**Myoelectric hand for public limb centres**

**Who and why**
- Adults who have lost the right hand below the elbow and need to hold, pinch and carry again.
- A health service's limb centres buy by tender and repair what they issue. Their technicians must be able to change a finger or a drive with hand tools.

**Product**
- A muscle-controlled right hand on a below-elbow socket. Four fingers and a thumb each move under their own power.
- The wearer's sound hand is free to set postures.
- 400 a year.

**Performance**
- 34 N between the thumb and two fingertips where they meet.
- 19 N at each fingertip, half closed.
- 32 kg carried on hooked fingers, without using power.
- Open hand to fist in 1.2 s at most.
- Survives a 50 N knock on a straight fingertip or on the thumb, and a wearer leaning 400 N on the knuckles.
- One charge gives 8 hours switched on, with 250 full grips.

**Size and mass**
- 210 mm at most from wrist joint to middle fingertip.
- 100 mm at most across palm and open fingers, thumb aside.
- 790 g complete, with socket and battery.

**Must fit**
- The trade's 50 mm quick-disconnect wrist: 37 mm plug, 42 mm coupling, four-pole coaxial contact. It turns all the way round.
- Each wearer's limb, from a scan. The first measures 62 mm over the elbow's condyles and 52 mm just above them.

**Environment and safety**
- Worn all day against skin, in sweat, with a thin glove over the hand against splashes.
- The charger must never be connected to the wearer.

**The maker**
- A small prosthetics and fine-mechanics workshop.
- One toolmaker, so tooling must stay simple. Assembly is by hand at the bench.

The designer's answer:

## What the loads ask of a knuckle

Hooked fingers carry 32 kg, or 78 N each. A handle bears 23 mm from the knuckle axle, so each knuckle holds 78 × 0.023 = 1.8 N m with the current off.

For grip, the two finger joints are coupled, which lengthens the fingertip's lever. Half closed, the fingertip turns 2.1 times as fast as the knuckle: 12 + 2.1 × 40 = 96 mm. So 19 N needs 1.8 N m. Carrying and gripping ask the same of a finger.

The thumb's pad lies 78 mm from its pivot: 34 × 0.078 = 2.65 N m.

## Finding room for five drives

| Option | Sized at the brief | Verdict |
|---|---|---|
| Motors in the forearm, cords to the fingers | Cords must cross a wrist that turns endlessly and comes off | No |
| Motor inside each finger | 46 mm gear motor, 35 to 39 mm link | No |
| Palm, motor in line with its screw | 46 + 6 + 29 + 22 mm of stroke = 103 mm; about 90 mm free | No |
| Palm, motor beside its screw | 70 mm from gears to knuckle axle | Chosen |
| Worm at the knuckle | 1.8 N m on a 6 mm radius puts 300 N on one small mesh | No |
| Self-locking screw pulling a link | 1.8 N m on its shortest gripping lever, 13 mm fully shut, puts 140 N along the screw | Chosen |
| One-piece pull link | A 50 N push on the straight finger drives 50 × 142 / 11 = 650 N into the locked screw | No |
| Folding two-piece link | Folds when pushed shut | Chosen |

Four 14.4 mm housings at 19.5 mm pitch take 73 mm, which fits the palm. The thumb's drive lies in the thumb itself. The sound hand swings the thumb and turns the wrist, which saves two motors.

## A finger that pulls shut and springs open

A cross link couples the middle joint to the knuckle: 90° at one gives 102° at the other. The folding link can only pull, so a torsion spring in the middle joint opens the finger with about 27 N mm at the knuckle.

The straight finger rests on its knuckle by two ledges, so a backward knock bypasses the drive. The knock still loads the cross link, which acts only 3.6 mm from the middle joint: 50 × 46 / 3.6 = 640 N. With its 1.8 mm offset, the 2.5 × 3.2 mm bar sees 80 + 270 = 350 MPa. Nylon would break, so this link is 7075-T6.

## Screws, motors and what they give

All five lead screws are No. 6-32. The 4.8° lead is below the 6.6° friction angle of a greased thread (friction 0.1), so they hold without a brake. Each newton of thrust takes 0.30 N mm.

| | Finger | Thumb |
|---|---|---|
| Motor torque at current limit | 7.4 mN m at 1.33 A | 5.0 mN m at 0.9 A |
| Reduction, efficiency | 7.2:1, 85% | 16:1, 75% |
| Thrust | 150 N | 200 N |
| Lever in the grip | 14 mm | 13.7 mm |
| Torque given / needed | 2.1 / 1.8 N m | 2.74 / 2.65 N m |
| Grip bearing, static rating | F4-9M, 640 N | F5-10M, 830 N |
| Stroke, time | 21.6 mm, 0.94 s | 9.8 mm, 0.95 s |

These are short peaks: the current is cut 0.2 s after a stall and the screw keeps the grip. Opening a finger pushes its screw onto a bronze ring. A knock can pull the thumb's screw with 50 × 78 / 9.5 = 410 N near the shut end, so that side has a ball bearing too, an F6-12M.

A sprung 5 mm ball holds the thumb's swing at both ends of its 68° and should let go at about 0.6 N m.

## A palm to lean on

400 N at the knuckles, 100 mm from the wrist, is 40 N m. A keel ties the wrist flange to the palm. Six M3 screws on a 33 mm circle hold the wrist plate; prying about its rim, the worst sees about 360 N. I estimate 70 MPa in the chassis at mid-palm, still to be tested.

## Hanging on the elbow

The socket grips above the condyles: 62 mm closes to 52 mm, an undercut of 5 mm a side. It nests in the forearm shell and is held by three M4 screws. Two 2.5 mm holes behind the wrist drain sweat that gets into the shell; the socket itself has no drain.

## Pieces and how they are made

At 400 hands a year moulds make sense for repeated shapes. One knuckle serves all four fingers, 1,600 a year. Sockets differ every time, so they get no tool.

| Pieces | Material | Process and what it asks |
|---|---|---|
| Chassis, palm plate, knuckles, finger links, finger and thumb shells | PA6-GF30 | Moulded: draft, cores that meet, pivots reamed afterwards |
| Back cover | PC-ABS | Moulded, drawn straight off |
| Palm cover with thumb gaiter, pads, membrane | CR rubber | Pressed; the cover strips off its core |
| Electrode mounts | CR rubber | Die-cut sheet |
| Cross links | 7075-T6 | Laser-cut, eyes reamed |
| Thumb bracket, thumb frame | 7075-T6 | Milled |
| Folding links | Brass C360 | Milled from bar |
| Lead screws, axles, pinions | Stainless 303 | Turned; pinions hobbed |
| Wheels | Brass C360 | Turned, hobbed |
| Nut-rods; thrust rings | Phosphor bronze | Turned; laser-cut |
| Actuator housings | 6063-T6 | Sawn extrusion, bored in line |
| Motor plates; thumb barrel and nose, wrist plate, lamination ring | 6061-T6 | Laser-cut; turned |
| Return springs; detent spring | 301 spring steel; spring steel | Coiled |
| Detent plate | Stainless 420 | Laser-cut, hardened for the ball |
| Forearm shell, inner socket | PA12 | Sintered from the scan |
| Circuit boards | FR4 | Reflowed |

Bought: gear motors with encoders, bearings, pins, screws, wrist set, electrodes, battery, switch and charge socket.

## Power and leads

A 7.4 V, 1,300 mAh pack lies in the forearm. The wrist's four poles carry supply, ground and two muscle signals; all motor control sits on one board behind the palm. Six-wire leads run to the motors, the thumb's with slack for its swing. The electrodes' 205 mm leads let the socket come right out. A double-pole switch connects the pack either to the hand or to the charge socket.

## Building and repairing

1. Build the actuators and fingers as units.
2. Fit wrist plate and plug to the chassis, screw on each finger, lay in its actuator and push in the drive pin.
3. Add palm plate, thumb, board and back cover.
4. Draw the gaiter over the thumb and button the palm down.
5. Fit out the forearm, slide in the socket and coupling, and push on the hand.

A finger comes off once its drive pin is out, its rod is drawn back and two screws are undone. A finger's drive comes out once the rubber, back cover, thumb and palm plate are off, its lead is unplugged and its drive pin is out. The thumb's is changed as a unit, as its barrel is glued, once the thumb is off and its shells and axle are undone.

## Against the brief

| Target | Verdict |
|---|---|
| 34 N, thumb to two fingers | To be tested: 35 N by calculation where the tips meet, a thin margin |
| 19 N a fingertip, half closed | To be tested: about 22 N by calculation, if the greased threads keep to a friction of 0.1 |
| 32 kg hooked | To be tested: the screws hold it while thread friction stays above 0.07, but the limb may bear less |
| Fist in 1.2 s | To be tested: 0.95 s by calculation, at the motors' no-load speed |
| 50 N knocks | To be tested: the finger's ledges see over 1 kN |
| 400 N lean | To be tested |
| 8 h and 250 grips | To be tested: I estimate 0.5 Ah standing and 0.65 Ah gripping, of 1.3 Ah |
| 210 mm long | Met: 190 mm |
| 100 mm wide | Met: about 88 mm |
| 790 g | **Missed**: about 890 g estimated |
| Wrist set, scanned limb | Met: 37 mm plug, 42 mm coupling and four-pole coaxial contact, with no stop to turning; the socket follows the limb's 62 and 52 mm. Comfort, and pulling it on past the 52 mm, to be tested on each wearer |
| Charger kept from wearer | Met: the switch parts the charge socket from hand and electrodes on both poles |
| Sweat and splashes | To be tested: the hand relies on its glove. That skin tolerates the socket and its finish all day isn't shown; both need an irritation test before release |
| Repair with hand tools | To be tested: pressed drive pins must come out beside the next finger, and the thumb comes off before a finger's drive does |
| 400 a year, simple tooling | Missed in part: the sockets need no tools, but the rest takes 19 moulds and an extrusion die, and the moulds for chassis, knuckle, finger links and palm cover have side cores |

Five separate drives put the mass over: 890 − 790 = 100 g must come off before release, or the buyer must accept 890 g.

To spare the one toolmaker, the four kinds of finger and thumb shell each share a mould with their lid, and the three kinds of pad share another: 19 − 4 − 2 = 13 moulds. The five with side cores must be bought in, at a price still to be asked.

Some weak spots stay open. Coupled joints leave a nearly straight finger only 1.6 / 0.142 = 11 N. The thumb falls to 200 × 9.5 / 78 = 24 N fully shut. The return springs are light, so opening inside a glove needs a trial, and stronger springs if the fingers lag. The model still has these light springs and the full 890 g.

design.py (build123d, millimetres) builds the pieces and their assembly, and ends with product, the parts list, where each made piece names the folder of its shop programs. Part 1 of 3:

FILE: design.py
"""Five-motor myoelectric right hand on a below-elbow socket, in the tripod grip.

Hand frame: X from the wrist to the fingertips, Y out of the palm, Z toward the index side.
Finger frame: the same, about the knuckle axle. Thumb frame: about the outer joint, Y toward the thumb's back.
"""
import math
from functools import cache

from build123d import *


ADD, CUT, KEEP = Mode.ADD, Mode.SUBTRACT, Mode.INTERSECT
AXIS_HEIGHT = 40.1

SHORT_LINK, LONG_LINK = 35, 39
# Fingers: knuckle axle (x, y, z), fan, arch, proximal length, distal kind, knuckle angle as posed
FINGERS = {
    "index": ((100, -4.5, 28.5), -1.5, -3, SHORT_LINK, "long", 39),
    "middle": ((101.5, -7, 9), 1, 0, LONG_LINK, "long", 41.5),
    "ring": ((99, -6.5, -10.5), 4, 4, LONG_LINK, "long", 52),
    "little": ((93, -4.5, -30), 8, 9, SHORT_LINK, "short", 50),
}
FINGER_TRAVEL = 90
HOOK_KG, HOOK = 32, (23, 10.8)
ANCHOR = (5.4, -5)  # cross link's pin in the knuckle
CRANK = (4.2, 5)  # cross link's pin in the distal link
SLOT = ((12.4, 9), (16.2, 8), (19.7, 6))  # the rod's pull seats the drive pin in its first end
DRIVE_PIN, DRIVE_PIN_D, DRIVE_PIN_SEAT, DRIVE_PIN_LENGTH = SLOT[0], 2.5, 2.48, 14
LUG_X, LUG_Y, LUG_FULLNESS = 8.5, 12.8, 5  # 8.5 mm2 of strap a side: 30 MPa at the 150 N stall in the power grip, 39 fully shut
DIMPLE, DIMPLE_D = (-6.8, 1), 2.2  # in each flank of the proximal link, from the middle joint
PIN_D, PIP_D, AXLE_D, PLAY = 2, 3, 4, 0.05
PIN_SEAT, PIP_SEAT, SHAFT_SEAT, KNURL = 1.98, 2.97, 3.96, 2  # reamed for pressed pins; those in nylon have a knurled end
AXLE_GRIP, AXLE_TAP, AXLE_RECESS_D = 15.3, 6, 5.6
DRAFT = math.tan(math.radians(1))
SEAT_X = -5.2  # the knuckle stands on the bar here
KNUCKLE = [(SEAT_X + 5 * DRAFT, 5), (-2.5, 5, 4), (4.5, 3.6, 4), (10.2, -2.5, 4), (9.6, -9.8, 4.5), (SEAT_X - 12 * DRAFT, -12)]
KNUCKLE_W, KNUCKLE_HUB_W, LINK_GAP, PIP_W = 8, 10.5, 2.9, 15
LEDGE_X, LEDGE_Y = (6, 15.5), (-3.9, 1.5)  # the straight finger rests on its knuckle by two ledges, so that a knock bypasses the drive
TENON_X, TENON_Y, TENON_W, TENON_SCREWS = -11, (0, 5), 13, [(-8.2, 4), (-8.2, -4)]  # screws at (x, z)
CROSS_T, CROSS_EYE, CROSS_BAR, CROSS_OFFSETS = 2.5, 5.4, 3.2, (1, 1.8)  # of 7075, for a 50 N knock on the straight finger
DISTAL_HUB_W, SPRING_GAP, SPRING_ARBOR, SHELL_SCREW_Z = 10, 7, 4.9, 2
SPRING_ROOF_END = -2  # the spring room's roof ends short of the rear leg in the shut finger
LID, SHELL_PILOT_D, SHELL_PILOT = -1, 1.25, 6.6  # fingers and thumb body are screwed from the little finger's side into blind pilots, so that their index flanks are smooth
# Distal links: rows (x, back, front, half width), the pad's seat, the nail's facet, side screws, hollow (two ends, width, depth), the pad's root (x, y, lean)
DISTAL = {
    "long": dict(
        rows=[(-6, -6.6, 4.6, 6.2), (0, -6.8, 4.8, 6.7), (7, -6.7, 5, 7.3), (15, -6.2, 5.6, 7.4), (22, -5.7, 6.2, 7), (26, -5, 7, 6.8), (30, -2.6, 9.2, 6.6),
              (34, 0.4, 11.2, 6.6), (41, 3.5, 13.4, 6.2), (44.5, 5.6, 13.3, 5), (46, 7.5, 12.1, 3.1), (46.5, 9.2, 10.6, 1)],
        pad=[(26.5, 10), (30.5, 6.4), (48, 12.4), (48, 18), (26.5, 18)], nail=[(32.5, -2.5), (34.3, 1, 2), (47, 6.4), (47, -2.5)],
        screws=[(7.5, -3.4), (31, 1.4), (42.5, 7.7)], hollow=((15, -0.3), (23, 0.4), 7.4, 4.4), root=(36, 8.3, 19)),
    "short": dict(
        rows=[(-6, -6.6, 4.6, 6.2), (0, -6.8, 4.8, 6.6), (7, -6.4, 5, 7), (13, -5.7, 5.7, 6.8), (17, -5, 7.2, 6.6), (20, -3.4, 8.8, 6.4),
              (24, -0.4, 10.6, 6.3), (31, 3, 12.8, 5.9), (34.2, 5.1, 12.6, 4.8), (35.6, 7, 11.4, 3), (36, 8.6, 10, 1)],
        pad=[(16.5, 9.6), (20.5, 6), (37.5, 11.9), (37.5, 18), (16.5, 18)], nail=[(23.2, -3), (25, 0.6, 2), (36.5, 5.8), (36.5, -3)],
        screws=[(7.5, -3.4), (22, 1.3), (32.2, 7.1)], hollow=((14, 0.3), (14.8, 0.5), 6.8, 4.2), root=(25.8, 7.8, 19)),
}
ROOT, ROOT_W = [(1.4, 0.5), (1.4, -1), (2.4, -1, 0.3), (2.4, -2.5, 0.4)], 5  # half of the T by which a pad is trapped between its shells
SPRING_WIRE, SPRING_R, SPRING_TURNS, SPRING_PITCH = 0.65, 3.05, 9, 0.66  # 600 to 1250 MPa, in wire of 2100
SPRING_LEGS, SPRING_PRELOAD = (10, 7.5), 95  # 16 to 34 N mm: 27 at the open knuckle, three times the finger's weight
SPRING_REAR_LEAN, SPRING_LEAN = 13, 18  # the legs lean from their link's axis, and the rear one reaches in over the proximal link's back wall
SPRING_OPEN_WRAP = 360 * SPRING_TURNS + SPRING_LEAN - SPRING_REAR_LEAN
LINK_PITCH, LINK_EYE = 8, 4.2
FORK_W, FORK_HEAD_W, FORK_GAP, BLADE_W, TONGUE_W, LINK_STEP = 4, 3.2, 1.8, 2.9, 1.7, 3.1

# Finger actuator, along the finger frame's X
ROD_Y, ROD_D, ROD_LENGTH, ROD_NOSE, ROD_SLOT, ROD_BORE, NUT_LENGTH = 11.5, 7, 29, 2.6, 3, 3.6, 8
ROD_SLOT_DEPTH, ROD_FLAT, ROD_FLAT_SPAN, ROD_PIN = 3.3, 2.85, (-27.8, -4.2), 6.6
GUIDE_PIN, GUIDE_PIN_D = (-30, 7.85), 1.5
HOUSING_FRONT, HOUSING_REAR, HOUSING_W, HOUSING_CROWN, HOUSING_SLIT = -13, -60, 14.4, 5.7, 6.4
MOUTH_W, MOUTH_DEPTH = 6, 8
PLATE_T, PLATE_SCREWS, MOTOR_SCREWS = 2, [(7, 4.9), (7, -4.9)], [(2.4, 4.1), (-2.4, -4.1)]
MOTOR_D, MOTOR_LENGTH, MOTOR_SPIGOT, MOTOR_SHAFT_D, MOTOR_SHAFT = 12, 46, 5, 3, 8.5
BEARING_BORE, BEARING_D, BEARING_W = 4, 7, 2  # MR74: it only centres the screw, as its outer ring floats in the motor plate
FINGER_THRUST, THRUST_WASHER, THRUST_SEAT = (4, 9, 4), 1.2, 9.1  # F4-9M (bore, diameter, height), 640 N at rest: it takes the grip
THRUST_RING, END_PLAY = (6, 9, 0.8), 0.05  # a bronze ring takes the push of opening into the motor plate: 5 MPa at a 150 N stall
LEAD_D, LEAD, LEAD_ROOT, LEAD_LENGTH, RELIEF = 3.505, 25.4 / 32, 2.5, 31.5, 1.7  # No. 6-32 UNC; at 4.8 degrees it locks itself
COLLAR_D, COLLAR, COLLAR_Z = 8.6, 1, THRUST_RING[2] + END_PLAY  # the collar lies between thrust bearing and ring
SHOULDER_D, SHOULDER = 5.5, COLLAR_Z + 0.2  # it reaches through the ring to the MR74's inner ring
FINGER_SEAT, THUMB_SEAT = COLLAR + 2.5, COLLAR + 1  # where the journals before the collars end
MODULE, PINION_TEETH, WHEEL_TEETH, GEAR_W, GEAR_GAP, BACKLASH = 0.5, 22, 24, 3, 0.4, 0.05
PINION_HUB_D, PINION_HUB, WHEEL_HUB, GEAR_ROOM = 8, 3.4, 1.2, 9.6
MOTOR_RPM, FINGER_GEARHEAD, THUMB_GEARHEAD = 12500, 6.6, 16

# Thumb: swing axis (y, z); places in the thumb's plane are (x, distance from that axis)
SWING_AXIS, SWING = (19, 17), 68
FLEX_PIVOT, ROD_PIVOT, THUMB_REACH = (32, 11), (13, 19.5), 61
THUMB_ANGLE, THUMB_OPEN, THUMB_SHUT = 30, 52, 12
FRAME_T, TIP_PIN, TIP_PIN_LENGTH, TIP_PIN_RECESS, TIP_NECK_W = 5, (5.2, -9.8), 12, 5.4, 9
FRAME_HUB_W, FRAME_HUB, FRAME_GAP = 7.92, 4, 8  # the frame thickens round its pivot
BUSH_D, BUSH_W = 5.5, 4  # ISO 3547 bush in the outer joint
THUMB_ROWS = [(-62, -10, 8.8, 8), (-55, -12.5, 9.7, 9.6), (-44, -15, 10.4, 11), (-31, -14.8, 12, 11.8), (-20, -13.6, 10.4, 10.7), (-9, -12.4, 9.3, 9.7), (6, -11, 8.8, 8.9)]
THUMB_SIDE = [(-61, 14), (-61, 3), (-49, -1, 2), (-49, -20), (-10, -20), (-8.4, -10, 3), (-3.5, -5, 3), (4.4, -4.2, 4), (4.4, 4.5, 3), (0.5, 5.5), (3, 10), (3, 14)]
THUMB_SCREWS = [(-30, 10, 3), (-58.3, 6.3, SHELL_SCREW_Z)]  # (x, y, height of the head's seat over the split)
THUMB_GROOVES, THUMB_GROOVE_PITCH, THUMB_GROOVE = -26, 4.4, 0.8
TIP_ROWS = [(-5, -8, 5, 6.5), (1, -12.5, 4.8, 7.8), (6, -14.2, 3.6, 8.8), (10.5, -15, 1.6, 9.2), (16, -15.2, -0.6, 8.9), (22, -14.2, -2.8, 7.6), (25.4, -13, -4.6, 5.6),
            (27.1, -11.2, -6.4, 3.3), (27.6, -9.6, -8, 1.1)]
TIP_PAD = [(7.5, -17), (13.5, -11.6), (21.5, -10.2), (29, -5), (31, -20), (7.5, -20)]
TIP_SCREWS, TIP_ROOT = [(9.5, -2.4), (18.5, -6.4)], (15, -11.3, 190)
NAIL = [(12.2, 3), (13.2, -0.3, 2), (27, -4.9), (27, 3)]  # the facet on the back of the tip
# Thumb actuator, distances back from the outer joint
BARREL_D, BARREL_BORE, CAP_D, CAP_BORE, BARREL_FORK, BARREL_FLOOR = 16.8, 15.1, 15, 13, 4.9, 6.1
# The gear motor is 15 x 38: encoder, motor and a two-stage head. Its motor has 1.1 times the volume of a finger's, for the same torque
THUMB_MOTOR_D, THUMB_ENCODER_D, THUMB_MOTOR_LENGTHS, MOTOR_THREAD, MOTOR_THREAD_LENGTH = 15, 12.4, (3, 19, 16), (13, 0.5), 2.8
THUMB_MOTOR_BACK = BARREL_FLOOR + 0.3
THUMB_MOTOR_FACE = THUMB_MOTOR_BACK + sum(THUMB_MOTOR_LENGTHS)  # its shoulder seats on the nose here
BARREL_STEP, BARREL_END = BARREL_FLOOR + THUMB_MOTOR_LENGTHS[0], THUMB_MOTOR_FACE + 5
CLOSING_THRUST, OPENING_THRUST, THUMB_COLLAR_D = (5, 10, 4), (6, 12, 4.5), 10.5
SHIM = 0.2  # chosen from 0.1 to 0.4 to leave END_PLAY with the motor screwed home
THUMB_COLLAR_Z = THUMB_MOTOR_FACE + CLOSING_THRUST[2]
NOSE_FLOOR, NOSE_SEAT = THUMB_COLLAR_Z + COLLAR + OPENING_THRUST[2] + END_PLAY + SHIM, OPENING_THRUST[1] + 0.1
NOSE_END, NOSE_D, NOSE_BODY_D = 65, 8, 14.2
THUMB_LEAD_LENGTH, THUMB_ROD_LENGTH, THUMB_ROD_D = 17.1, 18.2, 5.5
TANG_W, TANG, TANG_PILOT = 1.7, 2, 1.4  # the gearhead's shaft centres the screw in a short bore, and drives it by a tang beyond
ROD_HEAD_D, ROD_HEAD = 8, 3.9  # the rod's head lands on the nose just past the open end, where the thumb finds its zero
LEAD_HOLE, LEAD_HOLE_TURN, LEAD_SLOT = 12.5, 35, 5  # the motor's leads leave the barrel at the end of a slot that runs to its mouth
# Swing bracket and detent
BRACKET_X, BRACKET_W, BRACKET_FORK_W, BRACKET_TAIL, SHAFT_D = (10.1, 25.4), 9, 12, -8, 4
DETENT_T, DETENT_R, DETENT_HOLE, DETENT_BALL, DETENT_SCREW, MAGNET_X = 1.5, 8, 3.2, 5, (6, 5), 22
STOP_D, STOP_LEVERS = 3, (9, -6.5)  # two pins meet the bracket's flank so far from its axis, and key the detent plate to the chassis

# Palm: rows (x, back, palm, little side, index side, fullness of back, fullness of palm, arch)
PALM_ROWS = [(-2, -23.8, 23.8, -23.8, 23.4, 2, 2, 0), (6, -24.5, 22.5, -25.2, 27, 2.1, 2.2, 0), (18, -24.8, 19.6, -29.5, 35, 2.3, 3, 1), (30, -24.8, 17.5, -32.5, 38.5, 2.5, 4.5, 2.5),
             (45, -24.3, 16, -35, 40, 2.7, 5.5, 3.5), (60, -23.3, 15, -37, 41.5, 2.9, 6, 4.5), (78, -21.8, 14.7, -39.8, 42.5, 3.1, 6, 5), (99, -20, 14.6, -42, 43, 3.3, 6, 5)]
PALM_EDGE = [(-50, 72.5), (-30, 79.6), (-10, 85.6), (9, 88.4), (28, 87.4), (50, 86)]  # (z, x) of the covers' upper edge
RUBBER, BACK_WALL, CORE_INSET, BAR_INSET = 1.9, 1.7, 2, 0.5  # walls
SEAM_Y, SEAM, SPLIT_Y, FLOOR_Y, FLANGE_T = -6, 1.2, 0.3, -14.5, 8.5
KEEL_Z, KEEL_Y, NECK_WALL = (3.2, 7.2), 16, 3.4  # a keel ties the flange to the palm, for a wearer who leans 400 N on the knuckles
GROOVES, GROOVE_FIRST, GROOVE_PITCH, GROOVE_W, GROOVE_DEPTH, GROOVE_END = 7, 5.5, 6.1, 2.6, 0.9, 83
GROOVE_SPANS = {GROOVES - 1: [(-GROOVE_END, -15), (35, GROOVE_END)]}  # degrees round the palm from its middle
# Gaiter: the corners of its folds, as (x, y) at the web, (x, y) at the heel, z on the little finger's side and on the index side,
# fullness at web and heel, and the share by which the fold follows the palm's curve
GAITER_ROWS = [(47.8, 16, 2.2, 20.5, -11.2, 31.4, 2.05, 2.25, 1),  # foot
               (47.6, 17.6, 1.5, 22.4, -11.6, 32, 2.05, 2.4, 0.8), (46.8, 19.4, 1.3, 24.8, -11.4, 32.3, 2.05, 2.85, 0.6),  # two deep folds
               (44.8, 19.2, 1.9, 26.2, -3.8, 30.8, 2.05, 3.4, 0.45), (43.8, 20.1, 2, 28.2, -3, 30.8, 2.05, 3.5, 0.3),
               (44.6, 21.2, 1.8, 30, -8.2, 32.5, 2.1, 3.1, 0.2), (43.8, 23.5, 2.4, 33.2, -7.6, 32.5, 2.1, 3, 0.1),
               (41.8, 23.5, 3.5, 35, 0, 30.9, 2.1, 2.9, 0), (41.4, 24.6, 4.2, 37.2, 0, 32.1, 2, 2.8, 0),
               (41.4, 25.6, 7, 43, -1.6, 32.4, 1.9, 2.65, 0), (42, 26.6, 12.4, 47, -0.6, 32, 1.8, 2.55, 0),  # the ball of the thumb, with a fine crease
               (42, 27.2, 14, 47.3, 1.6, 30.4, 1.8, 2.5, 0), (42.6, 27.4, 15.4, 48.8, 0.6, 31.7, 1.8, 2.5, 0),
               (43.3, 27.9, 22, 52.4, 2, 31.4, 1.75, 2.5, 0), (44.1, 28.3, 29.2, 55.5, 3.5, 30.4, 1.75, 2.55, 0),
               (44.6, 28.8, 31, 55.5, 5, 29, 1.75, 2.6, 0), (45.3, 28.7, 32.2, 56.9, 3.9, 30.1, 1.75, 2.6, 0), (48.25, 29.6, 39.3, 58.8, 4, 30, 1.75, 2.6, 0)]  # cuff
GAITER_BLEND, GAITER_SUNK, GAITER_BASE = 2.6, 0.5, 4  # the width over which the foot runs out into the palm, and how far it dips under the skin
GAITER_WALL, CUFF_X = 1, (-46.6, -44)  # the cuff's lip lies in a groove round the thumb
COVER_SCREWS, COVER_SCREW_Y = [(83, 18.5), (80.5, 0.3), (13, -11)], 7.8  # (x, z)
PALM_SCREWS, PALM_SCREW_Y = [(22, -8), (24.5, 29)], 7
STUDS, STUD_D = [(70, 19, 11.6), (67, -17.5, 12), (62, 1, 11.1), (37, -13.7, 13.4), (19, -16.8, 14.3)], 3  # (x, z, y of the barb); they button the rubber on
BUTTON, MEMBRANE, MEMBRANE_SIZE = (52, 2), (56, 2), (27, 18)
BOARD_X, BOARD_Z, BOARD_Y, BOARD_T = (20, 64), (-19, 23), -15.2, 1
BOARD_SCREWS = [(31, 18.5), (23.5, -15.5), (52.5, 18.5)]
BOARD_PLUGS = {"index": 17, "middle": 7, "ring": -3, "little": -13, "thumb": 10.9, "wrist": -1.7, "sensor": 19.4}  # z

# Wrist: the trade's 50 mm quick-disconnect set
WRIST_D, WRIST_T, PILOT_D, PILOT, WRIST_BORE = 48, 2.5, 25, 2, 12
FLANGE_SCREW_R, FLANGE_SCREW_TURNS, PLUG_SCREW_R, PLUG_SCREW_TURNS = 16.5, range(30, 360, 60), 9.5, (30, 150, 270)
FLANGE_SCREWS, INSERT_D, INSERT_LENGTH = len(FLANGE_SCREW_TURNS), 4, 6
PLUG_D, PLUG_LENGTH, COUPLING_D, COUPLING_LENGTH = 37, 20, 42, 24
COUPLING_BACK, COUPLING_KEYS, KEY_D = 26.5, [(19, 0), (-19, 0)], 4  # two studs key the coupling to its ring
WRIST_BOARD_D, WRIST_BOARD_T, WRIST_BOARD_SCREWS = 33, 1.6, [(8.5, 8.5), (-8.5, 8.5)]
CONTACT_PINS = [(2.54 * (k - 1.5), 0) for k in range(4)]  # the coaxial contact's solder pins
RING_X, RING_D, RING_RIM, RING_BODY_D, RING_BORE, RING_LENGTH = -3, 50, 1.2, 45.5, COUPLING_D + PLAY, 24
SNAP_Z, SNAP_T, SNAP_D, SNAP_BORE, RING_SHOULDER, RING_THROAT = 1.2, 1.5, 43.2, 38.6, 22.5, 39  # snap ring SB 42

# Forearm: rows (x, y0, y1, z0, z1)
FOREARM_ROWS = [(-215, -41, 35.6, -32.4, 39), (-165, -37.6, 32.4, -32.2, 38.5), (-140, -37, 32, -32, 38), (-115, -36.6, 31.6, -31.8, 37.5), (-80, -33.5, 30.3, -30.3, 34),
                (-40, -28.5, 27, -27, 28.5), (-2, -24.9, 24.9, -24.9, 24.9)]
FOREARM_WALL = 2.2
TRIM = [(0, 50), (-123, 50), (-139.5, 28.5, 20), (-164, 6, 10), (-179.5, 12, 14), (-193.5, 30, 9), (-212, 5, 14), (-184, -22, 20), (-174, -50), (0, -50)]  # (x, z) of the brim
TRIM_ROLL = 12  # the elbow is rolled so far against the hand
LIP = [(-134, 26), (-144.2, 28.2, 1.5), (-165, 9.6, 12), (-180, 11), (-172, -5), (-134, 10)]  # (x, z); below the front edge the socket stands out of the shell as a strip
# The room for the limb is 62 wide over the condyles, and the wings close in to 52 above them: the arm hangs on this undercut
SOCKET_ROWS = [(-212, -33.6, 28.4, -27.6, 34.2), (-196, -28.6, 23.4, -27.5, 34), (-179, -33.6, 28.4, -27.3, 33.8), (-165, -32.7, 27.5, -27.2, 33.6), (-143, -28.8, 23.8, -25.6, 32.6),
               (-128, -25.6, 20.6, -23.5, 20), (-117, -23.8, 18.8, -22, 13), (-111, -22.2, 17.2, -20.6, 10.8), (-104, -17.5, 12.5, -16.8, 6.4), (-100, -10, 5, -11, 0.6),
               (-99, -4.5, -0.5, -7, -3.4)]
SOCKET_WALL, SOCKET_PLAY = 2, 0.2
BRIM_EDGE, BRIM_FLARE, BRIM_SET_BACK = 1.2, 8, 0.3  # the socket flares over this width to a thin edge, which lies just inside the shell's
FLARE_DEPTHS = [(-220, 12), (-165, 10), (-138, 2), (-128, 0), (0, 0)]  # (x, its greatest depth)
SLEEVE = [(-121, 50), (-135.5, 21), (-159, -3), (-165, -50), (-220, -50), (-220, 50)]  # (x, z); here the socket nests in the shell, and closes it
WING_HOLLOW, WING_HOLLOW_W = ((-193.5, 10), (-191.5, 3)), 9  # behind each wing's pad, it keeps the wall even
POST_X, POST_D, POST_TURNS = -106, 10, (67, -63, -150, 160)  # posts stay the socket's end in the shell, and all but the first take a screw
POST_INSERT_D, POST_INSERT_LENGTH = 5, 5  # short M4 inserts, whose holes end well clear of the limb
DRAIN_D, DRAIN_TURNS = 2.5, (180, -80)  # behind the wrist
JACK_AT, SWITCH_AT = (-122, 21.5), (-110.5, 22.5)  # x, and degrees from the top toward the palm side
SWITCH_BODY, SWITCH_THREAD, SWITCH_NUT_D = (11.4, 12.7, 18), (6.35, 0.635), 8  # a miniature double-pole switch with a 1/4-40 UNS bush
SWITCH_BUSH, SWITCH_STROKE = 2, 2.5
BATTERY, BATTERY_X, BATTERY_Z, BATTERY_SOCKET = (50, 30, 17), -67, -16, -12
ELECTRODE, ELECTRODE_X, ELECTRODE_CORNER, ELECTRODE_RIM, ELECTRODE_PROUD = (27, 18, 5), -121, 4, 2.1, 0.5
MOUNT_T, MOUNT_MARGIN, MOUNT_GRIP = 1, 4.5, 1.5  # a rubber diaphragm, bonded at its edge, lets each electrode follow the muscle

# Sockets of the control board, and their pins
MOTOR_SOCKETS = {"index": "J2", "middle": "J3", "ring": "J4", "little": "J5", "thumb": "J6"}
MOTOR_PINS = ["{}_M1", "{}_M2", "+3V3", "GND", "{}_A", "{}_B"]
WRIST_PINS = ["+BATT", "+BATT", "GND", "GND", "OPEN", "CLOSE"]


# ---------------------------------------------------------------- features
ALONG_X = Plane.YZ  # sketches in (y, z), lengths in x
ALONG_Y = Plane.ZX  # sketches in (z, x), lengths in y


def outline(points, grow=0):
    """A sketch through corners (x, y) or (x, y, radius), grown outward if asked."""
    corners = [Vector(*p[:2]) for p in points]
    if sum(a.cross(b).Z for a, b in zip(corners, corners[1:] + corners[:1])) < 0:
        return outline(points[::-1], grow)
    turns = []
    for before, corner, after, given in zip(corners[-1:] + corners, corners, corners[1:] + corners, points):
        come, go = (corner - before).normalized(), (after - corner).normalized()
        half = math.atan2(come.cross(go).Z, come.dot(go)) / 2
        out = (come + go).normalized().cross(Vector(0, 0, 1))
        corner += out * grow / math.cos(half)
        radius = math.copysign(given[2], half) + grow if len(given) == 3 else 0
        reach = radius * math.tan(half)
        turns.append([corner - come * reach, corner - out * radius * (1 / math.cos(half) - 1), corner + go * reach] if radius else [corner])
    with BuildSketch(mode=Mode.PRIVATE) as sketch:
        with BuildLine():
            for this, following in zip(turns, turns[1:] + turns):
                if len(this) == 3:
                    ThreePointArc(*this)
                Line(this[-1], following[0])
        make_face()
    return sketch.sketch


def oblong(a, b, width):
    """A sketch of a round-ended bar from a to b."""
    with BuildSketch(mode=Mode.PRIVATE) as sketch:
        SlotCenterPoint(((a[0] + b[0]) / 2, (a[1] + b[1]) / 2), b, width)
    return sketch.sketch


def rectangle(x0, x1, y0, y1, radius=0):
    return outline([(x, y, radius) if radius else (x, y) for x, y in ((x0, y0), (x1, y0), (x1, y1), (x0, y1))])


def pad(sketch, start, end, mode=ADD, plane=Plane.XY, taper=0):
    """Extrudes a sketch from one height over the plane to another."""
    return extrude(plane.offset(start) * sketch, abs(end - start), dir=plane.z_dir * math.copysign(1, end - start), taper=taper, mode=mode, clean=False)


def drafted(points, start, end, mode, degrees=1):
    """Like pad, with the outline true at z = 0 and draft away from there; a cut widens, the rest narrows."""
    slope = math.tan(math.radians(degrees)) * (1 if mode == CUT else -1)
    return loft([Plane.XY.offset(z) * outline(points, slope * abs(z)) for z in (start, end)], ruled=True, mode=mode, clean=False)


def boss(places, d, start, end, plane=Plane.XY, mode=ADD, taper=0):
    with BuildSketch(mode=Mode.PRIVATE) as sketch:
        with Locations(*places):
            Circle(d / 2)
    return pad(sketch.sketch, start, end, mode, plane, taper)


def drill(places, d, start, end, plane=Plane.XY, taper=0):
    return boss(places, d, start, end, plane, CUT, taper)


def screw_holes(places, side, heads=1, seat=SHELL_SCREW_Z):
    """For 1.6 mm tapping screws across a shell's split at z = 0: counterbores on the side of the heads, pilots on the other."""
    if side == heads:
        drill(places, 1.8, 0, side * 12)
        drill(places, 3.5, side * 12, side * seat, taper=1)
    else:
        drill(places, SHELL_PILOT_D, 0, side * 12)


def turn(profile, mode=ADD, at=Location()):
    """Revolves corners (diameter, z) about Z."""
    return revolve(at * (Plane.XZ * outline([(d / 2, z) for d, z in profile])), Axis.Z.located(at), mode=mode)


def tunnel(rows):
    """A drafted core along X through rows (x, y0, y1, half width, corner radius)."""
    return Solid.make_loft([(ALONG_X.offset(x) * rectangle(y0, y1, -half, half, radius)).wire() for x, y0, y1, half, radius in rows], ruled=True)


def polar(radius, degrees, about=(0, 0)):
    return about[0] + radius * math.cos(math.radians(degrees)), about[1] + radius * math.sin(math.radians(degrees))


def heading(a, b):
    return math.degrees(math.atan2(b[1] - a[1], b[0] - a[0]))


def swapped(places):
    return [(b, a) for a, b in places]


# ---------------------------------------------------------------- sculpted bodies
def even(rows, count, sizes=5):
    """Rows at even steps, on curves through the given ones that never overshoot."""
    steps = [math.hypot(b[0] - a[0], max(abs(v - u) for u, v in zip(a[1:sizes], b[1:sizes]))) for a, b in zip(rows, rows[1:])]
    rates = [[(v - u) / h for u, v in zip(a, b)] for a, b, h in zip(rows, rows[1:], steps)]
    slopes = [rates[0], *([2 * p * q / (p + q) if p * q > 0 else 0 for p, q in zip(a, b)] for a, b in zip(rates, rates[1:])), rates[-1]]
    out = []
    for i in range(count):
        s, k = i * sum(steps) / (count - 1), 0
        while k < len(steps) - 1 and s > steps[k]:
            s, k = s - steps[k], k + 1
        t, h = s / steps[k], steps[k]
        out.append([(1 + 2 * t) * (1 - t) ** 2 * a + t * (1 - t) ** 2 * h * p + t * t * (3 - 2 * t) * b + t * t * (t - 1) * h * q
                    for a, b, p, q in zip(rows[k], rows[k + 1], slopes[k], slopes[k + 1])])
    return out


def oval(below, above, count, turns=None):
    """Points (u, v) round a unit section, or at those turns from +u; fullness 2 is a circle and 6 nearly a square, below and above u = 0."""
    for degrees in turns or [180 + 360 * (k + 0.5) / count for k in range(count)]:
        u, v = polar(1, degrees)
        full = above if u > 0 else below
        size = (abs(u) ** full + abs(v) ** full) ** (1 / full)
        yield u / size, v / size


def section(x, y0, y1, z0, z1, below=2, above=2, arch=0, count=20, turns=None):
    return [Vector(x, (y0 + y1 + u * (y1 - y0)) / 2 + arch * v * v, (z0 + z1 + v * (z1 - z0)) / 2) for u, v in oval(below, above, count, turns)]


def inset(rings, depth):
    """Moves each point within its section until it lies depth(ring, point) under the surface."""
    out = []
    for i, ring in enumerate(rings):
        middle = sum(ring, Vector()) / len(ring)
        normal = (ring[0] - middle).cross(ring[len(ring) // 4] - middle).normalized()
        moved = []
        for k, point in enumerate(ring):
            around = ring[(k + 1) % len(ring)] - ring[k - 1]
            along = rings[min(i + 1, len(rings) - 1)][k] - rings[max(i - 1, 0)][k]
            inward = normal.cross(around).normalized()
            moved.append(point + inward * depth(i, k) / max(abs(inward.dot(along.cross(around).normalized())), 0.5))
        out.append(moved)
    return out


def hoop(ring):
    """Two splines that close smoothly through the points."""
    count, edges = len(ring), []
    for first, last in ((0, count // 2), (count // 2, count)):
        ways = [((ring[(k + 1) % count] - ring[k - 1]) * 8 - (ring[(k + 2) % count] - ring[k - 2])) / 12 for k in (first, last)]
        edges.append(Edge.make_spline([ring[k % count] for k in range(first, last + 1)], ways, parameters=list(range(last - first + 1)), scale=False))
    return Wire(edges)


def lofted(rings, wall=0):
    return Solid.make_loft([hoop(ring) for ring in (inset(rings, lambda i, k: wall) if wall else rings)])


def limb(rows, count, *fullness, wall=0):
    """A body that is symmetric about z = 0, through rows (x, y0, y1, half width); its fullness below and above stands in the rows if it varies."""
    return lofted([section(x, y0, y1, -half, half, *own, *fullness) for x, y0, y1, half, *own in even(rows, count, 4)], wall)


@cache
def palm_skin(wall=0):
    rings = [section(*row, count=44) for row in even(PALM_ROWS, 16)]
    return lofted(rings, wall)


@cache
def core_skin(depth=CORE_INSET):
    """Chassis and palm plate under the covers, with draft away from their split."""
    rings = [section(*row, count=44) for row in even(PALM_ROWS, 16)]
    return lofted(inset(rings, lambda i, k: depth + 1.5 * DRAFT * min(abs(rings[i][k].Y - SPLIT_Y), 8)))


@cache
def thumb_skin(wall=0):
    return limb(THUMB_ROWS, 14, 2.3, 2.5, wall=wall)


def on_palm(x, z):
    """The point of the palm's skin over that place."""
    y0, y1, z0, z1, _, full, arch = row_at(even(PALM_ROWS, 60), x)[1:]
    v = (2 * z - z0 - z1) / (z1 - z0)
    return Vector(x, (y0 + y1 + (1 - abs(v) ** full) ** (1 / full) * (y1 - y0)) / 2 + arch * v * v, z)


@cache
def gaiter_rings(wall=0):
    """The folds are deepest on the little finger's side, where the thumb's swing draws them out, and fade at the heel.
    The foot spreads until it dips under the palm's skin, and inside until it has passed through the rubber."""
    flat = [[Vector(xa + xb + u * (xb - xa), ya + yb + u * (yb - ya), z0 + z1 + v * (z1 - z0)) / 2 for u, v in oval(web, heel, 20)] for xa, ya, xb, yb, z0, z1, web, heel, _ in GAITER_ROWS]
    foot = [on_palm(point.X, point.Z) for point in flat[0]]
    folds = [[point + (on - over) * row[-1] for point, on, over in zip(ring, foot, flat[0])] for ring, row in zip(flat, GAITER_ROWS)]
    normals = [(on_palm(p.X, p.Z + 0.1) - p).cross(on_palm(p.X + 0.1, p.Z) - p).normalized() for p in foot]
    outward = [(foot[(k + 1) % len(foot)] - foot[k - 1]).cross(normal).normalized() for k, normal in enumerate(normals)]
    root = [p + (out * GAITER_BLEND - normal * RUBBER) * 2 if wall else p + out * GAITER_BLEND - normal * GAITER_SUNK for p, normal, out in zip(foot, normals, outward)]
    rings = [root, [p + normal * GAITER_SUNK / 3 for p, normal in zip(foot, normals)], *folds[1:]]
    moved = inset(rings, lambda i, k: wall)
    for i, ring in enumerate(rings[1:-1], 1):  # mitres the wall at each corner
        for k, point in enumerate(ring):
            a, b = (flank.cross(ring[(k + 1) % len(ring)] - ring[k - 1]).normalized() for flank in (point - rings[i - 1][k], rings[i + 1][k] - point))
            moved[i][k] = point + (a + b) * wall / (1 + a.dot(b))
    return moved


@cache
def gaiter_skin(wall=0):
    """One loft round each corner of the folds, from the middle of one flank to the middle of the next; it is closed deep in the palm."""
    rings = gaiter_rings(wall)
    centre = sum(rings[0], Vector()) / len(rings[0])
    base = [Vector((point.X + centre.X) / 2, GAITER_BASE, (point.Z + centre.Z) / 2) for point in rings[0]]
    middles = [[(p + q) / 2 for p, q in zip(a, b)] for a, b in zip(rings, rings[1:])]
    corners = [[a, [(p + q * 2 + r) / 4 for p, q, r in zip(a, ring, b)], b] for a, ring, b in zip(middles, rings[1:], middles[1:])]
    strips = [lofted(strip) for strip in ([base, rings[0]], [rings[0], middles[0]], *corners, [middles[-1], rings[-1]])]
    return Solid(Shell([Face(hoop(base)), Face(hoop(rings[-1])), *(face for strip in strips for face in strip.faces().filter_by(GeomType.BSPLINE))]))


@cache
def forearm_skin(wall=0):
    return lofted([section(*row) for row in even(FOREARM_ROWS, 14)], wall)


def row_at(rows, x):
    a, b = next(pair for pair in zip(rows, rows[1:]) if pair[1][0] >= x)
    return [u + (v - u) * (x - a[0]) / (b[0] - a[0]) for u, v in zip(a, b)]


def groove(points, width, depth):
    """Cutters with sloping flanks and round ends that follow points round a body's section."""
    sections, ends = [], []
    for k, point in enumerate(points):
        outward = (points[min(k + 1, len(points) - 1)] - points[max(k - 1, 0)]).cross(Vector(1, 0, 0)).normalized()
        corners = ((-width / 2 - 0.7 * depth, depth), (0.7 * depth - width / 2, -depth), (width / 2 - 0.7 * depth, -depth), (width / 2 + 0.7 * depth, depth))
        sections.append(Wire.make_polygon([point + Vector(x, 0, 0) + outward * high for x, high in corners]))
        if k in (0, len(points) - 1):
            floor = Plane(point - outward * (depth + 0.08), x_dir=outward.cross(Vector(1 if k else -1, 0, 0)), z_dir=outward)
            ends.append(Solid.make_cone(corners[2][0] + 0.05, corners[3][0] + 0.05, 2 * depth, floor))
    return [Solid.make_loft(sections), *ends]


def below_edge(down, width=120):
    """A sketch in (z, x): the band that starts so far below the covers' upper edge."""
    with BuildSketch(mode=Mode.PRIVATE) as sketch:
        with BuildLine():
            upper = Spline([(z, x - down) for z, x in PALM_EDGE])
            lower = Spline([(z, x - down - width) for z, x in PALM_EDGE])
            Line(upper @ 0, lower @ 0)
            Line(upper @ 1, lower @ 1)
        make_face()
    return sketch.sketch


# ---------------------------------------------------------------- linkages
def cross_length(length):
    return math.dist(ANCHOR, (length + CRANK[0], CRANK[1]))


def crank_place(length, angle):
    """The cross link's outer pin at that knuckle angle."""
    pip, crank = polar(length, angle), math.hypot(*CRANK)
    span = math.dist(pip, ANCHOR)
    return polar(crank, heading(pip, ANCHOR) - math.degrees(math.acos((span**2 + crank**2 - cross_length(length) ** 2) / (2 * span * crank))), pip)


def pip_angle(length, angle):
    return (heading(polar(length, angle), crank_place(length, angle)) - heading((0, 0), CRANK) - angle + 90) % 360 - 90


def drive_places(angle):
    """The rod's pin and the drive pin at that knuckle angle."""
    pin = polar(math.hypot(*DRIVE_PIN), heading((0, 0), DRIVE_PIN) + angle)
    return (pin[0] - math.sqrt((2 * LINK_PITCH) ** 2 - (pin[1] - ROD_Y) ** 2), ROD_Y), pin


OUTER_JOINT = polar(THUMB_REACH, THUMB_ANGLE, FLEX_PIVOT)
THUMB_LEAN = heading(ROD_PIVOT, OUTER_JOINT)
FRAME_FOOT = polar(-THUMB_REACH, THUMB_ANGLE - THUMB_LEAN)
SWING_FRAME = Pos(0, *SWING_AXIS)
THUMB_FRAME = SWING_FRAME * Pos(*OUTER_JOINT) * Rot(0, 0, THUMB_LEAN)
FORWARD = ALONG_X.location  # lays a piece's Z along +X, its X along Y
BACKWARD = FORWARD * Rot(180, 0, 0)
PALMWARD, BACKSIDE = Rot(-90, 0, 0), Rot(90, 0, 0)  # lay a piece's Z along +Y and -Y


def finger_frame(name):
    at, fan, arch = FINGERS[name][:3]
    return Pos(*at) * Rot(0, fan, 0) * Rot(arch, 0, 0)


def on_wall(rows, x, degrees):
    """A place on a forearm wall with Z pointing outward, so many degrees from the top toward the palm side."""
    y0, y1, z0, z1 = row_at(even(rows, 60), x)[1:]
    v, u = polar(1, degrees)
    radius = 1 / math.hypot(2 * u / (y1 - y0), 2 * v / (z1 - z0))
    return Pos(x, (y0 + y1) / 2, (z0 + z1) / 2) * Rot(-degrees, 0, 0) * Pos(0, 0, radius)


# ---------------------------------------------------------------- fingers
def knuckle_core():
    """The gap between the twin lugs."""
    return tunnel([(-3, -8.4, 6, LINK_GAP / 2, 0.3), (5.6, -8.5, 6.1, LINK_GAP / 2 + 0.08, 0.3), (6, -13, 6.1, LINK_GAP / 2 + 0.09, 0.3), (14, -13.1, 6.2, LINK_GAP / 2 + 0.17, 0.3)])


def make_knuckle(cored=True, drilled=True):
    foot = [(TENON_W / 2, TENON_X), (TENON_W / 2, SEAT_X + 0.1), (KNUCKLE_W / 2 + 1, SEAT_X + 0.1), (KNUCKLE_W / 2 - 0.2, SEAT_X + 1.5)]
    with BuildPart() as part:
        pad(outline(KNUCKLE), -KNUCKLE_W / 2, KNUCKLE_W / 2)
        fillet([e for e in part.edges().filter_by(Plane.XY) if e.center().X > SEAT_X + 0.1], 0.8)
        with Locations((0, 0)):
            Cylinder(3.4, KNUCKLE_HUB_W)
        pad(outline(foot + [(-z, x) for z, x in foot[::-1]]), *TENON_Y, plane=ALONG_Y)
        if cored:
            add(knuckle_core(), mode=CUT)
        if drilled:
            drill([(0, 0)], AXLE_D, -6, 6)
            drill([ANCHOR], PIN_SEAT, -6, 6)
            drill(swapped(TENON_SCREWS), 2.3, *TENON_Y, ALONG_Y)
    return part.part


def proximal_cores(length):
    """The rooms for knuckle, cross link, folding link and rod, and for the distal link; they meet inside the link and leave the two ledges."""
    meet, (low, high) = 22.5, LEDGE_Y
    rear = tunnel([(-8, -9.2, 7.2, 5.55, 1), (6, -9, 7, 5.4, 1), (11.6, -6.7, 5.4, 4.4, 2.6), (meet, -5.5, 5.2, 3.6, 2.6)])
    channel = tunnel([(-8, 2, 15.4, ROD_D / 2 + 0.5, 0.5), (11, 2.25, 15.15, ROD_D / 2 + 0.15, 0.5), (12.1, 2.27, 15.13, ROD_D / 2 - 0.3, 0.5),
                      (13.3, 2.3, 15.1, FORK_W / 2 + 0.25, 0.5), (meet, 2.4, 15, FORK_W / 2 + 0.15, 0.5)])
    front = tunnel([(meet, -5.5, 6.4, 3.6, 2.6), (length - 9.8, -5.6, 7.2, 4.5, 1.6), (length - 7.2, -5.65, 7.4, 5.2, 2.2), (length - 5.5, -5.7, 7.5, 5.22, 2.2),
                    (length - 4, -8, 8, 5.24, 1), (length + 8, -8.2, 8.2, 5.36, 1)])
    with BuildPart() as ledges:
        for side in (1, -1):
            add(Pos(0, 0, side * 4) * tunnel([(LEDGE_X[0], low, high, 2.3, 0.3), (meet + 1, low - 0.2, high + 0.2, 2.5, 0.3)]))
        pad(outline(KNUCKLE, 0.02), -7, 7, CUT)
    with BuildPart() as prongs:  # of the front core: they end the ledges
        add(ledges.part)
        add(tunnel([(LEDGE_X[1], -5.3, 5, 3.4, 2.6), (meet + 0.5, -5.4, 5.1, 3.5, 2.6)]), mode=KEEP)
    with BuildPart() as scallop:  # in the edge of the link's palm side
        for side in (1, -1):
            loft([ALONG_X.offset(x) * rectangle(5 - more, 13 + more, 0, side * half) for x, half, more in
                  ((length - 10.8, 1, 0), (length - 10.2, 2.6, 0.02), (length - 9, 3.8, 0.04), (length - 7, 4.6, 0.07), (length + 8, 4.8, 0.3))], ruled=True)
    return rear.fuse(channel).cut(ledges.part), front.fuse(prongs.part, scallop.part)


def make_proximal(length, cored=True, drilled=True):
    """Its palm side squares up into two lugs round the drive slot, whose straps take the rod's pull."""
    rows = [(-6, -9.5, 10, 8.5, 3, 2.3), (2, -9, 10.5, 8.7, 3, 2.6), (13, -8.2, LUG_Y, 7.9, 3, LUG_FULLNESS), (length - 13, -7.4, 10.9, 6.7, 3, 2.9), (length - 7, -7.7, 9.6, 7.4, 3, 2.3),
            (length - 1, -9, 9, PIP_W / 2 + 0.2, 3, 2.3), (length + 6, -9, 9, PIP_W / 2 - 0.1, 3, 2.3)]
    side = [(-4.6, -4.2, 4), (10.2, -5.6, 1), (11.6, -10), (length - 6, -10), (length - 5.6, -4.3, 1), (length + 4.3, -4.3, 4.2), (length + 4.3, 4.2, 4.2),
            (length - 8, 4.2, 1.5), (length - 10, 14), (LUG_X, 14), (LUG_X, 4.4, 3), (-4.6, 4.4, 4)]
    with BuildPart() as part:
        add(limb(rows, 12))
        pad(outline(side), -10, 10, KEEP)
        pad(outline([(8, 9.5), (LUG_X, 9.5), (LUG_X + 0.2, LUG_Y - 0.1, 2.4), (13, LUG_Y + 0.2), (13, 15), (8, 15)]), -10, 10, CUT)
        with BuildSketch() as slot:
            SlotArc(Edge.make_three_point_arc(*SLOT), DRIVE_PIN_D + 0.15)
        extrude(amount=10, both=True, mode=CUT)
        for way in (1, -1):
            drill([(0, 0)], AXLE_RECESS_D, way * 7.5, way * 10)
            drill([(length + DIMPLE[0], DIMPLE[1])], DIMPLE_D, way * (PIP_W / 2 - 0.8), way * 10)
        if cored:
            add(proximal_cores(length), mode=CUT)
        if drilled:
            drill([(0, 0)], AXLE_D, -10, 10)
            drill([(length, 0)], PIP_SEAT, -10, 10)
    return part.part


def make_short_proximal():
    return make_proximal(SHORT_LINK)


def make_long_proximal():
    return make_proximal(LONG_LINK)


def cross_outline(length):
    """Cranked round the knuckle's axle at one end and the return spring at the other."""
    eye, half = CROSS_EYE / 2, CROSS_BAR / 2
    near, far = ([(3.8, half - offset, 2), (1.15, eye, 2.5), (-eye, eye, 2.6), (-eye, 0.15 - eye, 2.5), (4.6, -half - offset, 8)] for offset in CROSS_OFFSETS)
    return outline(near + [(cross_length(length) - x, -y, radius) for x, y, radius in far])


def make_cross_link(length):
    with BuildPart() as part:
        pad(cross_outline(length), -CROSS_T / 2, CROSS_T / 2)
        drill([(0, 0), (cross_length(length), 0)], PIN_D + PLAY, -2, 2)
    return part.part


def make_short_cross_link():
    return make_cross_link(SHORT_LINK)


def make_long_cross_link():
    return make_cross_link(LONG_LINK)


@cache
def distal_skin(kind):
    return limb(DISTAL[kind]["rows"], 30, 2.5, 2.7)


def pad_root(place, grow=0):
    x, y, lean = place
    return Pos(x, y) * Rot(0, 0, lean) * outline(ROOT + [(-u, *rest) for u, *rest in ROOT[::-1]], grow)


def distal_core(kind, side):
    """The rooms for cross link and spring, which leave the spring's arbor, the hollow, and the bed of the pad's root."""
    ledge, (*hollow, depth) = polar(SPRING_R + SPRING_WIRE / 2, SPRING_LEAN - 90), DISTAL[kind]["hollow"]
    with BuildPart() as part:
        pad(outline([(-8, -1), (7.5, 1.8, 1), (7.5, 10), (-8, 10)]), 0, side * LINK_GAP / 2)
        pad(outline([(-8, -9), (3, -9), polar(2.4, SPRING_LEAN, ledge), polar(8.2, SPRING_LEAN, ledge), (8, 1.6), (1.2, 3.4),
                     (SPRING_ROOF_END, 3.4), (SPRING_ROOF_END, 6), (-8, 6)]), 0, side * SPRING_GAP / 2)
        drill([(0, 0)], SPRING_ARBOR, 0, side * SPRING_GAP / 2)
        pad(oblong(*hollow), 0, side * depth, taper=8)
        pad(pad_root(DISTAL[kind]["root"], 0.05), 0, side * (ROOT_W / 2 + 0.05))
        if side != LID:
            boss(DISTAL[kind]["screws"], SHELL_PILOT_D, 0, side * (SHELL_PILOT - SHELL_SCREW_Z))
    return part.part


def make_distal_shell(kind, side, cored=True, drilled=True):
    """The lid's side takes the screws' heads, the other their threads."""
    sizes, core = DISTAL[kind], distal_core(kind, side)
    with BuildPart() as part:
        add(distal_skin(kind))
        pad(oblong((1, 1.2), CRANK, 6.4), -KNUCKLE_W / 2, KNUCKLE_W / 2)
        drafted([(-4.6, -7.2, 6), (60, -7.2), (60, 20), (-1, 20), (-1, 5.6), (-4.6, 2.6, 3)], 0, side * 9, KEEP)
        drafted(sizes["pad"], 0, side * 9, CUT)
        drafted(sizes["nail"], 0, side * 9, CUT)
        pad(outline([(-8, -9), (-1, -9), (-1, -4.8), (4, -4.8, 3.7), (8, 10), (-8, 10)]), side * DISTAL_HUB_W / 2, side * 9, CUT)
        if side == LID:
            screw_holes(sizes["screws"], side, LID)
        if cored:
            add(core, mode=CUT)
        if drilled:
            drill([(0, 0)], PIP_D + PLAY, -9, 9)
            drill([CRANK], PIN_SEAT, -9, 9)
    return part.part


def make_long_distal():
    return make_distal_shell("long", -LID)


def make_long_distal_lid():
    return make_distal_shell("long", LID)


def make_short_distal():
    return make_distal_shell("short", -LID)


def make_short_distal_lid():
    return make_distal_shell("short", LID)


def make_pad(skin, points, root):
    """All of the skin that lies on the pad's side of its seat, which has the shells' draft."""
    with BuildPart() as seat:
        for side in (1, -1):
            drafted(points, 0, side * 11, ADD, -1)
    with BuildPart() as part:
        add(skin)
        add(seat.part, mode=KEEP)
        pad(pad_root(root), -ROOT_W / 2, ROOT_W / 2)
    return part.part


def make_long_pad():
    return make_pad(distal_skin("long"), DISTAL["long"]["pad"], DISTAL["long"]["root"])


def make_short_pad():
    return make_pad(distal_skin("short"), DISTAL["short"]["pad"], DISTAL["short"]["root"])


def spring_wrap(name):
    """Degrees of wire round the pin, as the spring sits in that finger."""
    return SPRING_OPEN_WRAP + round(pip_angle(FINGERS[name][3], FINGERS[name][5]))

def make_return_spring(name):
    """The first leg comes in along +X at y = -SPRING_R."""
    wrap = spring_wrap(name)
    height = SPRING_PITCH * wrap / 360
    with BuildPart() as part:
        boss([(0, 0)], 2 * SPRING_R + SPRING_WIRE, -(height + SPRING_WIRE) / 2, (height + SPRING_WIRE) / 2)  # close coils
        drill([(0, 0)], 2 * SPRING_R - SPRING_WIRE, -SPRING_GAP, SPRING_GAP)
        boss([(-SPRING_R + 0.01, -height / 2 + 0.01)], SPRING_WIRE, -SPRING_LEGS[0], 0, ALONG_X)
        boss([(-SPRING_R + 0.01, height / 2 - 0.01)], SPRING_WIRE, 0, SPRING_LEGS[1], Plane(Rot(0, 0, wrap) * FORWARD))
    return part.part


def make_return_spring_a():
    return make_return_spring("index")


def make_return_spring_b():
    return make_return_spring("ring")


def make_fork_link():
    """From the folding pin at the origin to the drive pin."""
    with BuildPart() as part:
        pad(oblong((0, 0), (LINK_PITCH, 0), LINK_EYE), -FORK_W / 2, FORK_W / 2)
        for way in (1, -1):
            pad(rectangle(LINK_PITCH / 2, 12, -3, 3), way * FORK_HEAD_W / 2, way * 3, CUT)
        pad(rectangle(-3, LINK_STEP, -3, 3), -FORK_GAP / 2, FORK_GAP / 2, CUT)
        drill([(0, 0)], PIN_SEAT, -3, 3)
        drill([(LINK_PITCH, 0)], DRIVE_PIN_SEAT, -3, 3)
    return part.part


def make_blade_link():
    """From the rod's pin at the origin to the folding pin."""
    with BuildPart() as part:
        pad(oblong((0, 0), (LINK_PITCH, 0), LINK_EYE), -BLADE_W / 2, BLADE_W / 2)
        for way in (1, -1):
            pad(rectangle(LINK_PITCH - LINK_STEP, 12, -3, 3), way * TONGUE_W / 2, way * 3, CUT)
        drill([(0, 0), (LINK_PITCH, 0)], PIN_D + PLAY, -3, 3)
    return part.part


def make_axle():
    """A sleeve with a screw in each end; their heads seat on it, clear of the link."""
    d = AXLE_D - 0.04
    end = [(2.05, AXLE_TAP), (2.5, AXLE_TAP), (2.5, 0), (d - 0.4, 0), (d, 0.3)]
    with BuildPart() as part:
        turn(end + [(size, AXLE_GRIP - z) for size, z in end[::-1]])
    return part.part


# ---------------------------------------------------------------- actuators (Z along the screw, X toward the rod)
BEARING_ROOM = COLLAR_Z + COLLAR + FINGER_THRUST[2]


def housing_outline(more=0):
    """The section round motor and rod."""
    half = HOUSING_W / 2 + more
    shoulder = polar(HOUSING_CROWN + more, 68, (ROD_Y, 0))
    with BuildSketch(mode=Mode.PRIVATE) as sketch:
        add(outline([(0, half), (0, -half), (8.8, -half, 3), (shoulder[0], -shoulder[1]), shoulder, (8.8, half, 3)]))
        Circle(half)
        with Locations((ROD_Y, 0)):
            Circle(HOUSING_CROWN + more)
    return sketch.sketch


def housing_section():
    """The extruded profile, open under the motor for its leads."""
    with BuildSketch(mode=Mode.PRIVATE) as sketch:
        add(housing_outline())
        Circle(MOTOR_D / 2 + 0.1, mode=CUT)
        add(outline([(0, 0), (-10, -HOUSING_SLIT), (-10, HOUSING_SLIT)]), mode=CUT)
    return sketch.sketch


def make_actuator_housing():
    length = HOUSING_FRONT - HOUSING_REAR
    with BuildPart() as part:
        pad(housing_section(), 0, length)
        turn([(0, 0), (THRUST_SEAT + 0.6, 0), (THRUST_SEAT, 0.3), (THRUST_SEAT, BEARING_ROOM), (ROD_D, BEARING_ROOM), (ROD_D, length), (0, length)], CUT, Pos(ROD_Y, 0))
        pad(rectangle(ROD_Y, 20, -MOUTH_W / 2, MOUTH_W / 2), length - MOUTH_DEPTH, length, CUT)
        for place in PLATE_SCREWS:
            turn([(0, 0), (1.6, 0), (1.6, 4), (1.25, 4), (1.25, 5.1), (0, 5.5)], CUT, Pos(*place))
        drill([(GUIDE_PIN[0] - HOUSING_REAR, GUIDE_PIN[1])], GUIDE_PIN_D, -8, 8, ALONG_Y)
    return part.part


def make_motor_plate():
    with BuildPart() as part:
        pad(housing_outline(), 0, PLATE_T)
        drill([(0, 0)], MOTOR_SPIGOT, 0, PLATE_T)
        drill([(ROD_Y, 0)], BEARING_D, 0, PLATE_T)
        with Locations(Rot(180, 0, 0)):
            with Locations(*[(x, -y) for x, y in PLATE_SCREWS + MOTOR_SCREWS]):
                CounterSinkHole(0.85, 1.55, counter_sink_angle=90)
    return part.part


def rod_profile(shank, head):
    """From the nose back to the shank; a head lands on the guide and ends the stroke."""
    d = head or shank
    return [(d - 0.8, ROD_NOSE), (d, ROD_NOSE - 0.4)] + ([(d, -ROD_HEAD), (shank, -ROD_HEAD)] if head else [])


def make_rod(guide, length, head=None):
    """A nut at the tail and a clevis at the nose, with its pin at the origin."""
    d = guide - PLAY
    with BuildPart() as part:
        turn([(LEAD_D, -length), (d - 0.6, -length), (d, 0.3 - length), *rod_profile(d, head)[::-1], (ROD_BORE, ROD_NOSE), (ROD_BORE, NUT_LENGTH - length), (LEAD_D, NUT_LENGTH - length)])
        pad(rectangle(-5, 5, -ROD_SLOT / 2, ROD_SLOT / 2), -ROD_SLOT_DEPTH, ROD_NOSE, CUT)
        drill([(0, 0)], PIN_SEAT, -5, 5, ALONG_Y)
        if not head:  # the guide pin runs on a flat and ends the stroke
            pad(rectangle(-4, -ROD_FLAT, -4, 4), *ROD_FLAT_SPAN, CUT)
    return part.part


def make_finger_rod():
    return make_rod(ROD_D, ROD_LENGTH)


def make_thumb_rod():
    return make_rod(THUMB_ROD_D, THUMB_ROD_LENGTH, ROD_HEAD_D)


def lead_profile(length, journal_d, seat):
    """From the collar over journal, relief and thread to the tip; the collar's rear face is at z = 0."""
    return [(journal_d, COLLAR), (journal_d, seat - 0.3), (journal_d - 0.2, seat), (LEAD_ROOT, seat), (LEAD_ROOT, seat + RELIEF), (LEAD_D, seat + RELIEF),
            (LEAD_D, length - 0.5), (LEAD_ROOT, length), (0, length)]


JOURNAL = COLLAR_Z + PLATE_T + GEAR_GAP + GEAR_W + WHEEL_HUB  # from the collar to the nut
STUD = 2.7
THRUST_JOURNAL_D, CLOSING_JOURNAL_D, OPENING_JOURNAL_D = (bearing[0] - 0.01 for bearing in (FINGER_THRUST, CLOSING_THRUST, OPENING_THRUST))  # g6
THUMB_JOURNAL = CLOSING_THRUST[2] - 0.4


def make_finger_lead_screw():
    with BuildPart() as part:
        turn([(0, -JOURNAL - STUD), (2.3, -JOURNAL - STUD), (3, 0.35 - JOURNAL - STUD), (3, -JOURNAL), (2.3, -JOURNAL), (2.3, 1 - JOURNAL), (BEARING_BORE - 0.4, 1 - JOURNAL),
              (BEARING_BORE, 1.3 - JOURNAL), (BEARING_BORE, -SHOULDER), (SHOULDER_D, -SHOULDER), (SHOULDER_D, 0), (COLLAR_D, 0), (COLLAR_D, COLLAR),
              *lead_profile(LEAD_LENGTH, THRUST_JOURNAL_D, FINGER_SEAT)])
    return part.part


def make_thumb_lead_screw():
    end, pilot = -THUMB_JOURNAL, MOTOR_SHAFT_D + PLAY
    with BuildPart() as part:
        turn([(0, end + TANG_PILOT), (pilot, end + TANG_PILOT), (pilot, end), (CLOSING_JOURNAL_D - 0.6, end), (CLOSING_JOURNAL_D, end + 0.3), (CLOSING_JOURNAL_D, 0),
              (THUMB_COLLAR_D, 0), (THUMB_COLLAR_D, COLLAR), *lead_profile(THUMB_LEAD_LENGTH, OPENING_JOURNAL_D, THUMB_SEAT)])
        pad(rectangle(-3, 3, -TANG_W / 2, TANG_W / 2), end, end + TANG_PILOT + TANG, CUT)  # takes the gearhead's tang
    return part.part


def make_thrust_ring():
    bore, d, thick = THRUST_RING
    with BuildPart() as part:
        boss([(0, 0)], d, 0, thick)
        drill([(0, 0)], bore, 0, thick)
    return part.part


def gear_outline(teeth):
    """Involute teeth of 20 degrees, one of them on +X."""
    pitch = MODULE * teeth / 2
    base, root, tip = pitch * math.cos(math.radians(20)), pitch - 1.25 * MODULE, pitch + MODULE

    def half(radius):
        roll = [math.acos(min(base / r, 1)) for r in (pitch, radius)]
        return math.degrees((math.pi * MODULE / 2 - BACKLASH) / (2 * pitch) + math.tan(roll[0]) - roll[0] - math.tan(roll[1]) + roll[1])

    with BuildSketch(mode=Mode.PRIVATE) as sketch:
        with BuildLine():
            for k in range(teeth):
                at = 360 * k / teeth
                for way in (-1, 1):
                    Line(polar(root, at + way * half(base)), polar(base, at + way * half(base)))
                    ThreePointArc(*[polar(r, at + way * half(r)) for r in (base, pitch, tip)])
                Line(polar(tip, at - half(tip)), polar(tip, at + half(tip)))
                Line(polar(root, at + half(base)), polar(root, at + 360 / teeth - half(base)))
        make_face()
    return sketch.sketch


def make_pinion():
    with BuildPart() as part:
        pad(gear_outline(PINION_TEETH), 0, GEAR_W)
        boss([(0, 0)], PINION_HUB_D, GEAR_W, GEAR_W + PINION_HUB)
        drill([(0, 0)], MOTOR_SHAFT_D, 0, GEAR_W + PINION_HUB)
        drill([(0, GEAR_W + PINION_HUB / 2)], 2, 0, 5, ALONG_X)  # M2 set screw on the shaft's flat
    return part.part


WHEEL_BORE, WHEEL_LENGTH = BEARING_BORE - 0.02, JOURNAL - WHEEL_HUB - SHOULDER - BEARING_W


def make_wheel():
    with BuildPart() as part:
        pad(gear_outline(WHEEL_TEETH), 0, GEAR_W)
        boss([(0, 0)], SHOULDER_D, -WHEEL_HUB, WHEEL_LENGTH)
        drill([(0, 0)], WHEEL_BORE, -WHEEL_HUB, WHEEL_LENGTH)
    return part.part


# ---------------------------------------------------------------- thumb
BARREL_NOSE = 3.6  # the fork reaches so far past the axle
SPIGOT_D = BARREL_BORE - 0.06
BARREL_CONE = [(CAP_D, BARREL_STEP - 1.8), (BARREL_D, BARREL_STEP - 0.9)]  # outside corners (diameter, z), which the shells' seat follows
NOSE_CONES = [(BARREL_D, BARREL_END + 0.6), (NOSE_BODY_D, BARREL_END + 1.6), (NOSE_BODY_D, NOSE_FLOOR + 0.5), (NOSE_D, NOSE_FLOOR + 2.3)]
NOSE_TAP, NOSE_CORE = MOTOR_THREAD_LENGTH + 0.6, MOTOR_THREAD_LENGTH + 1.8
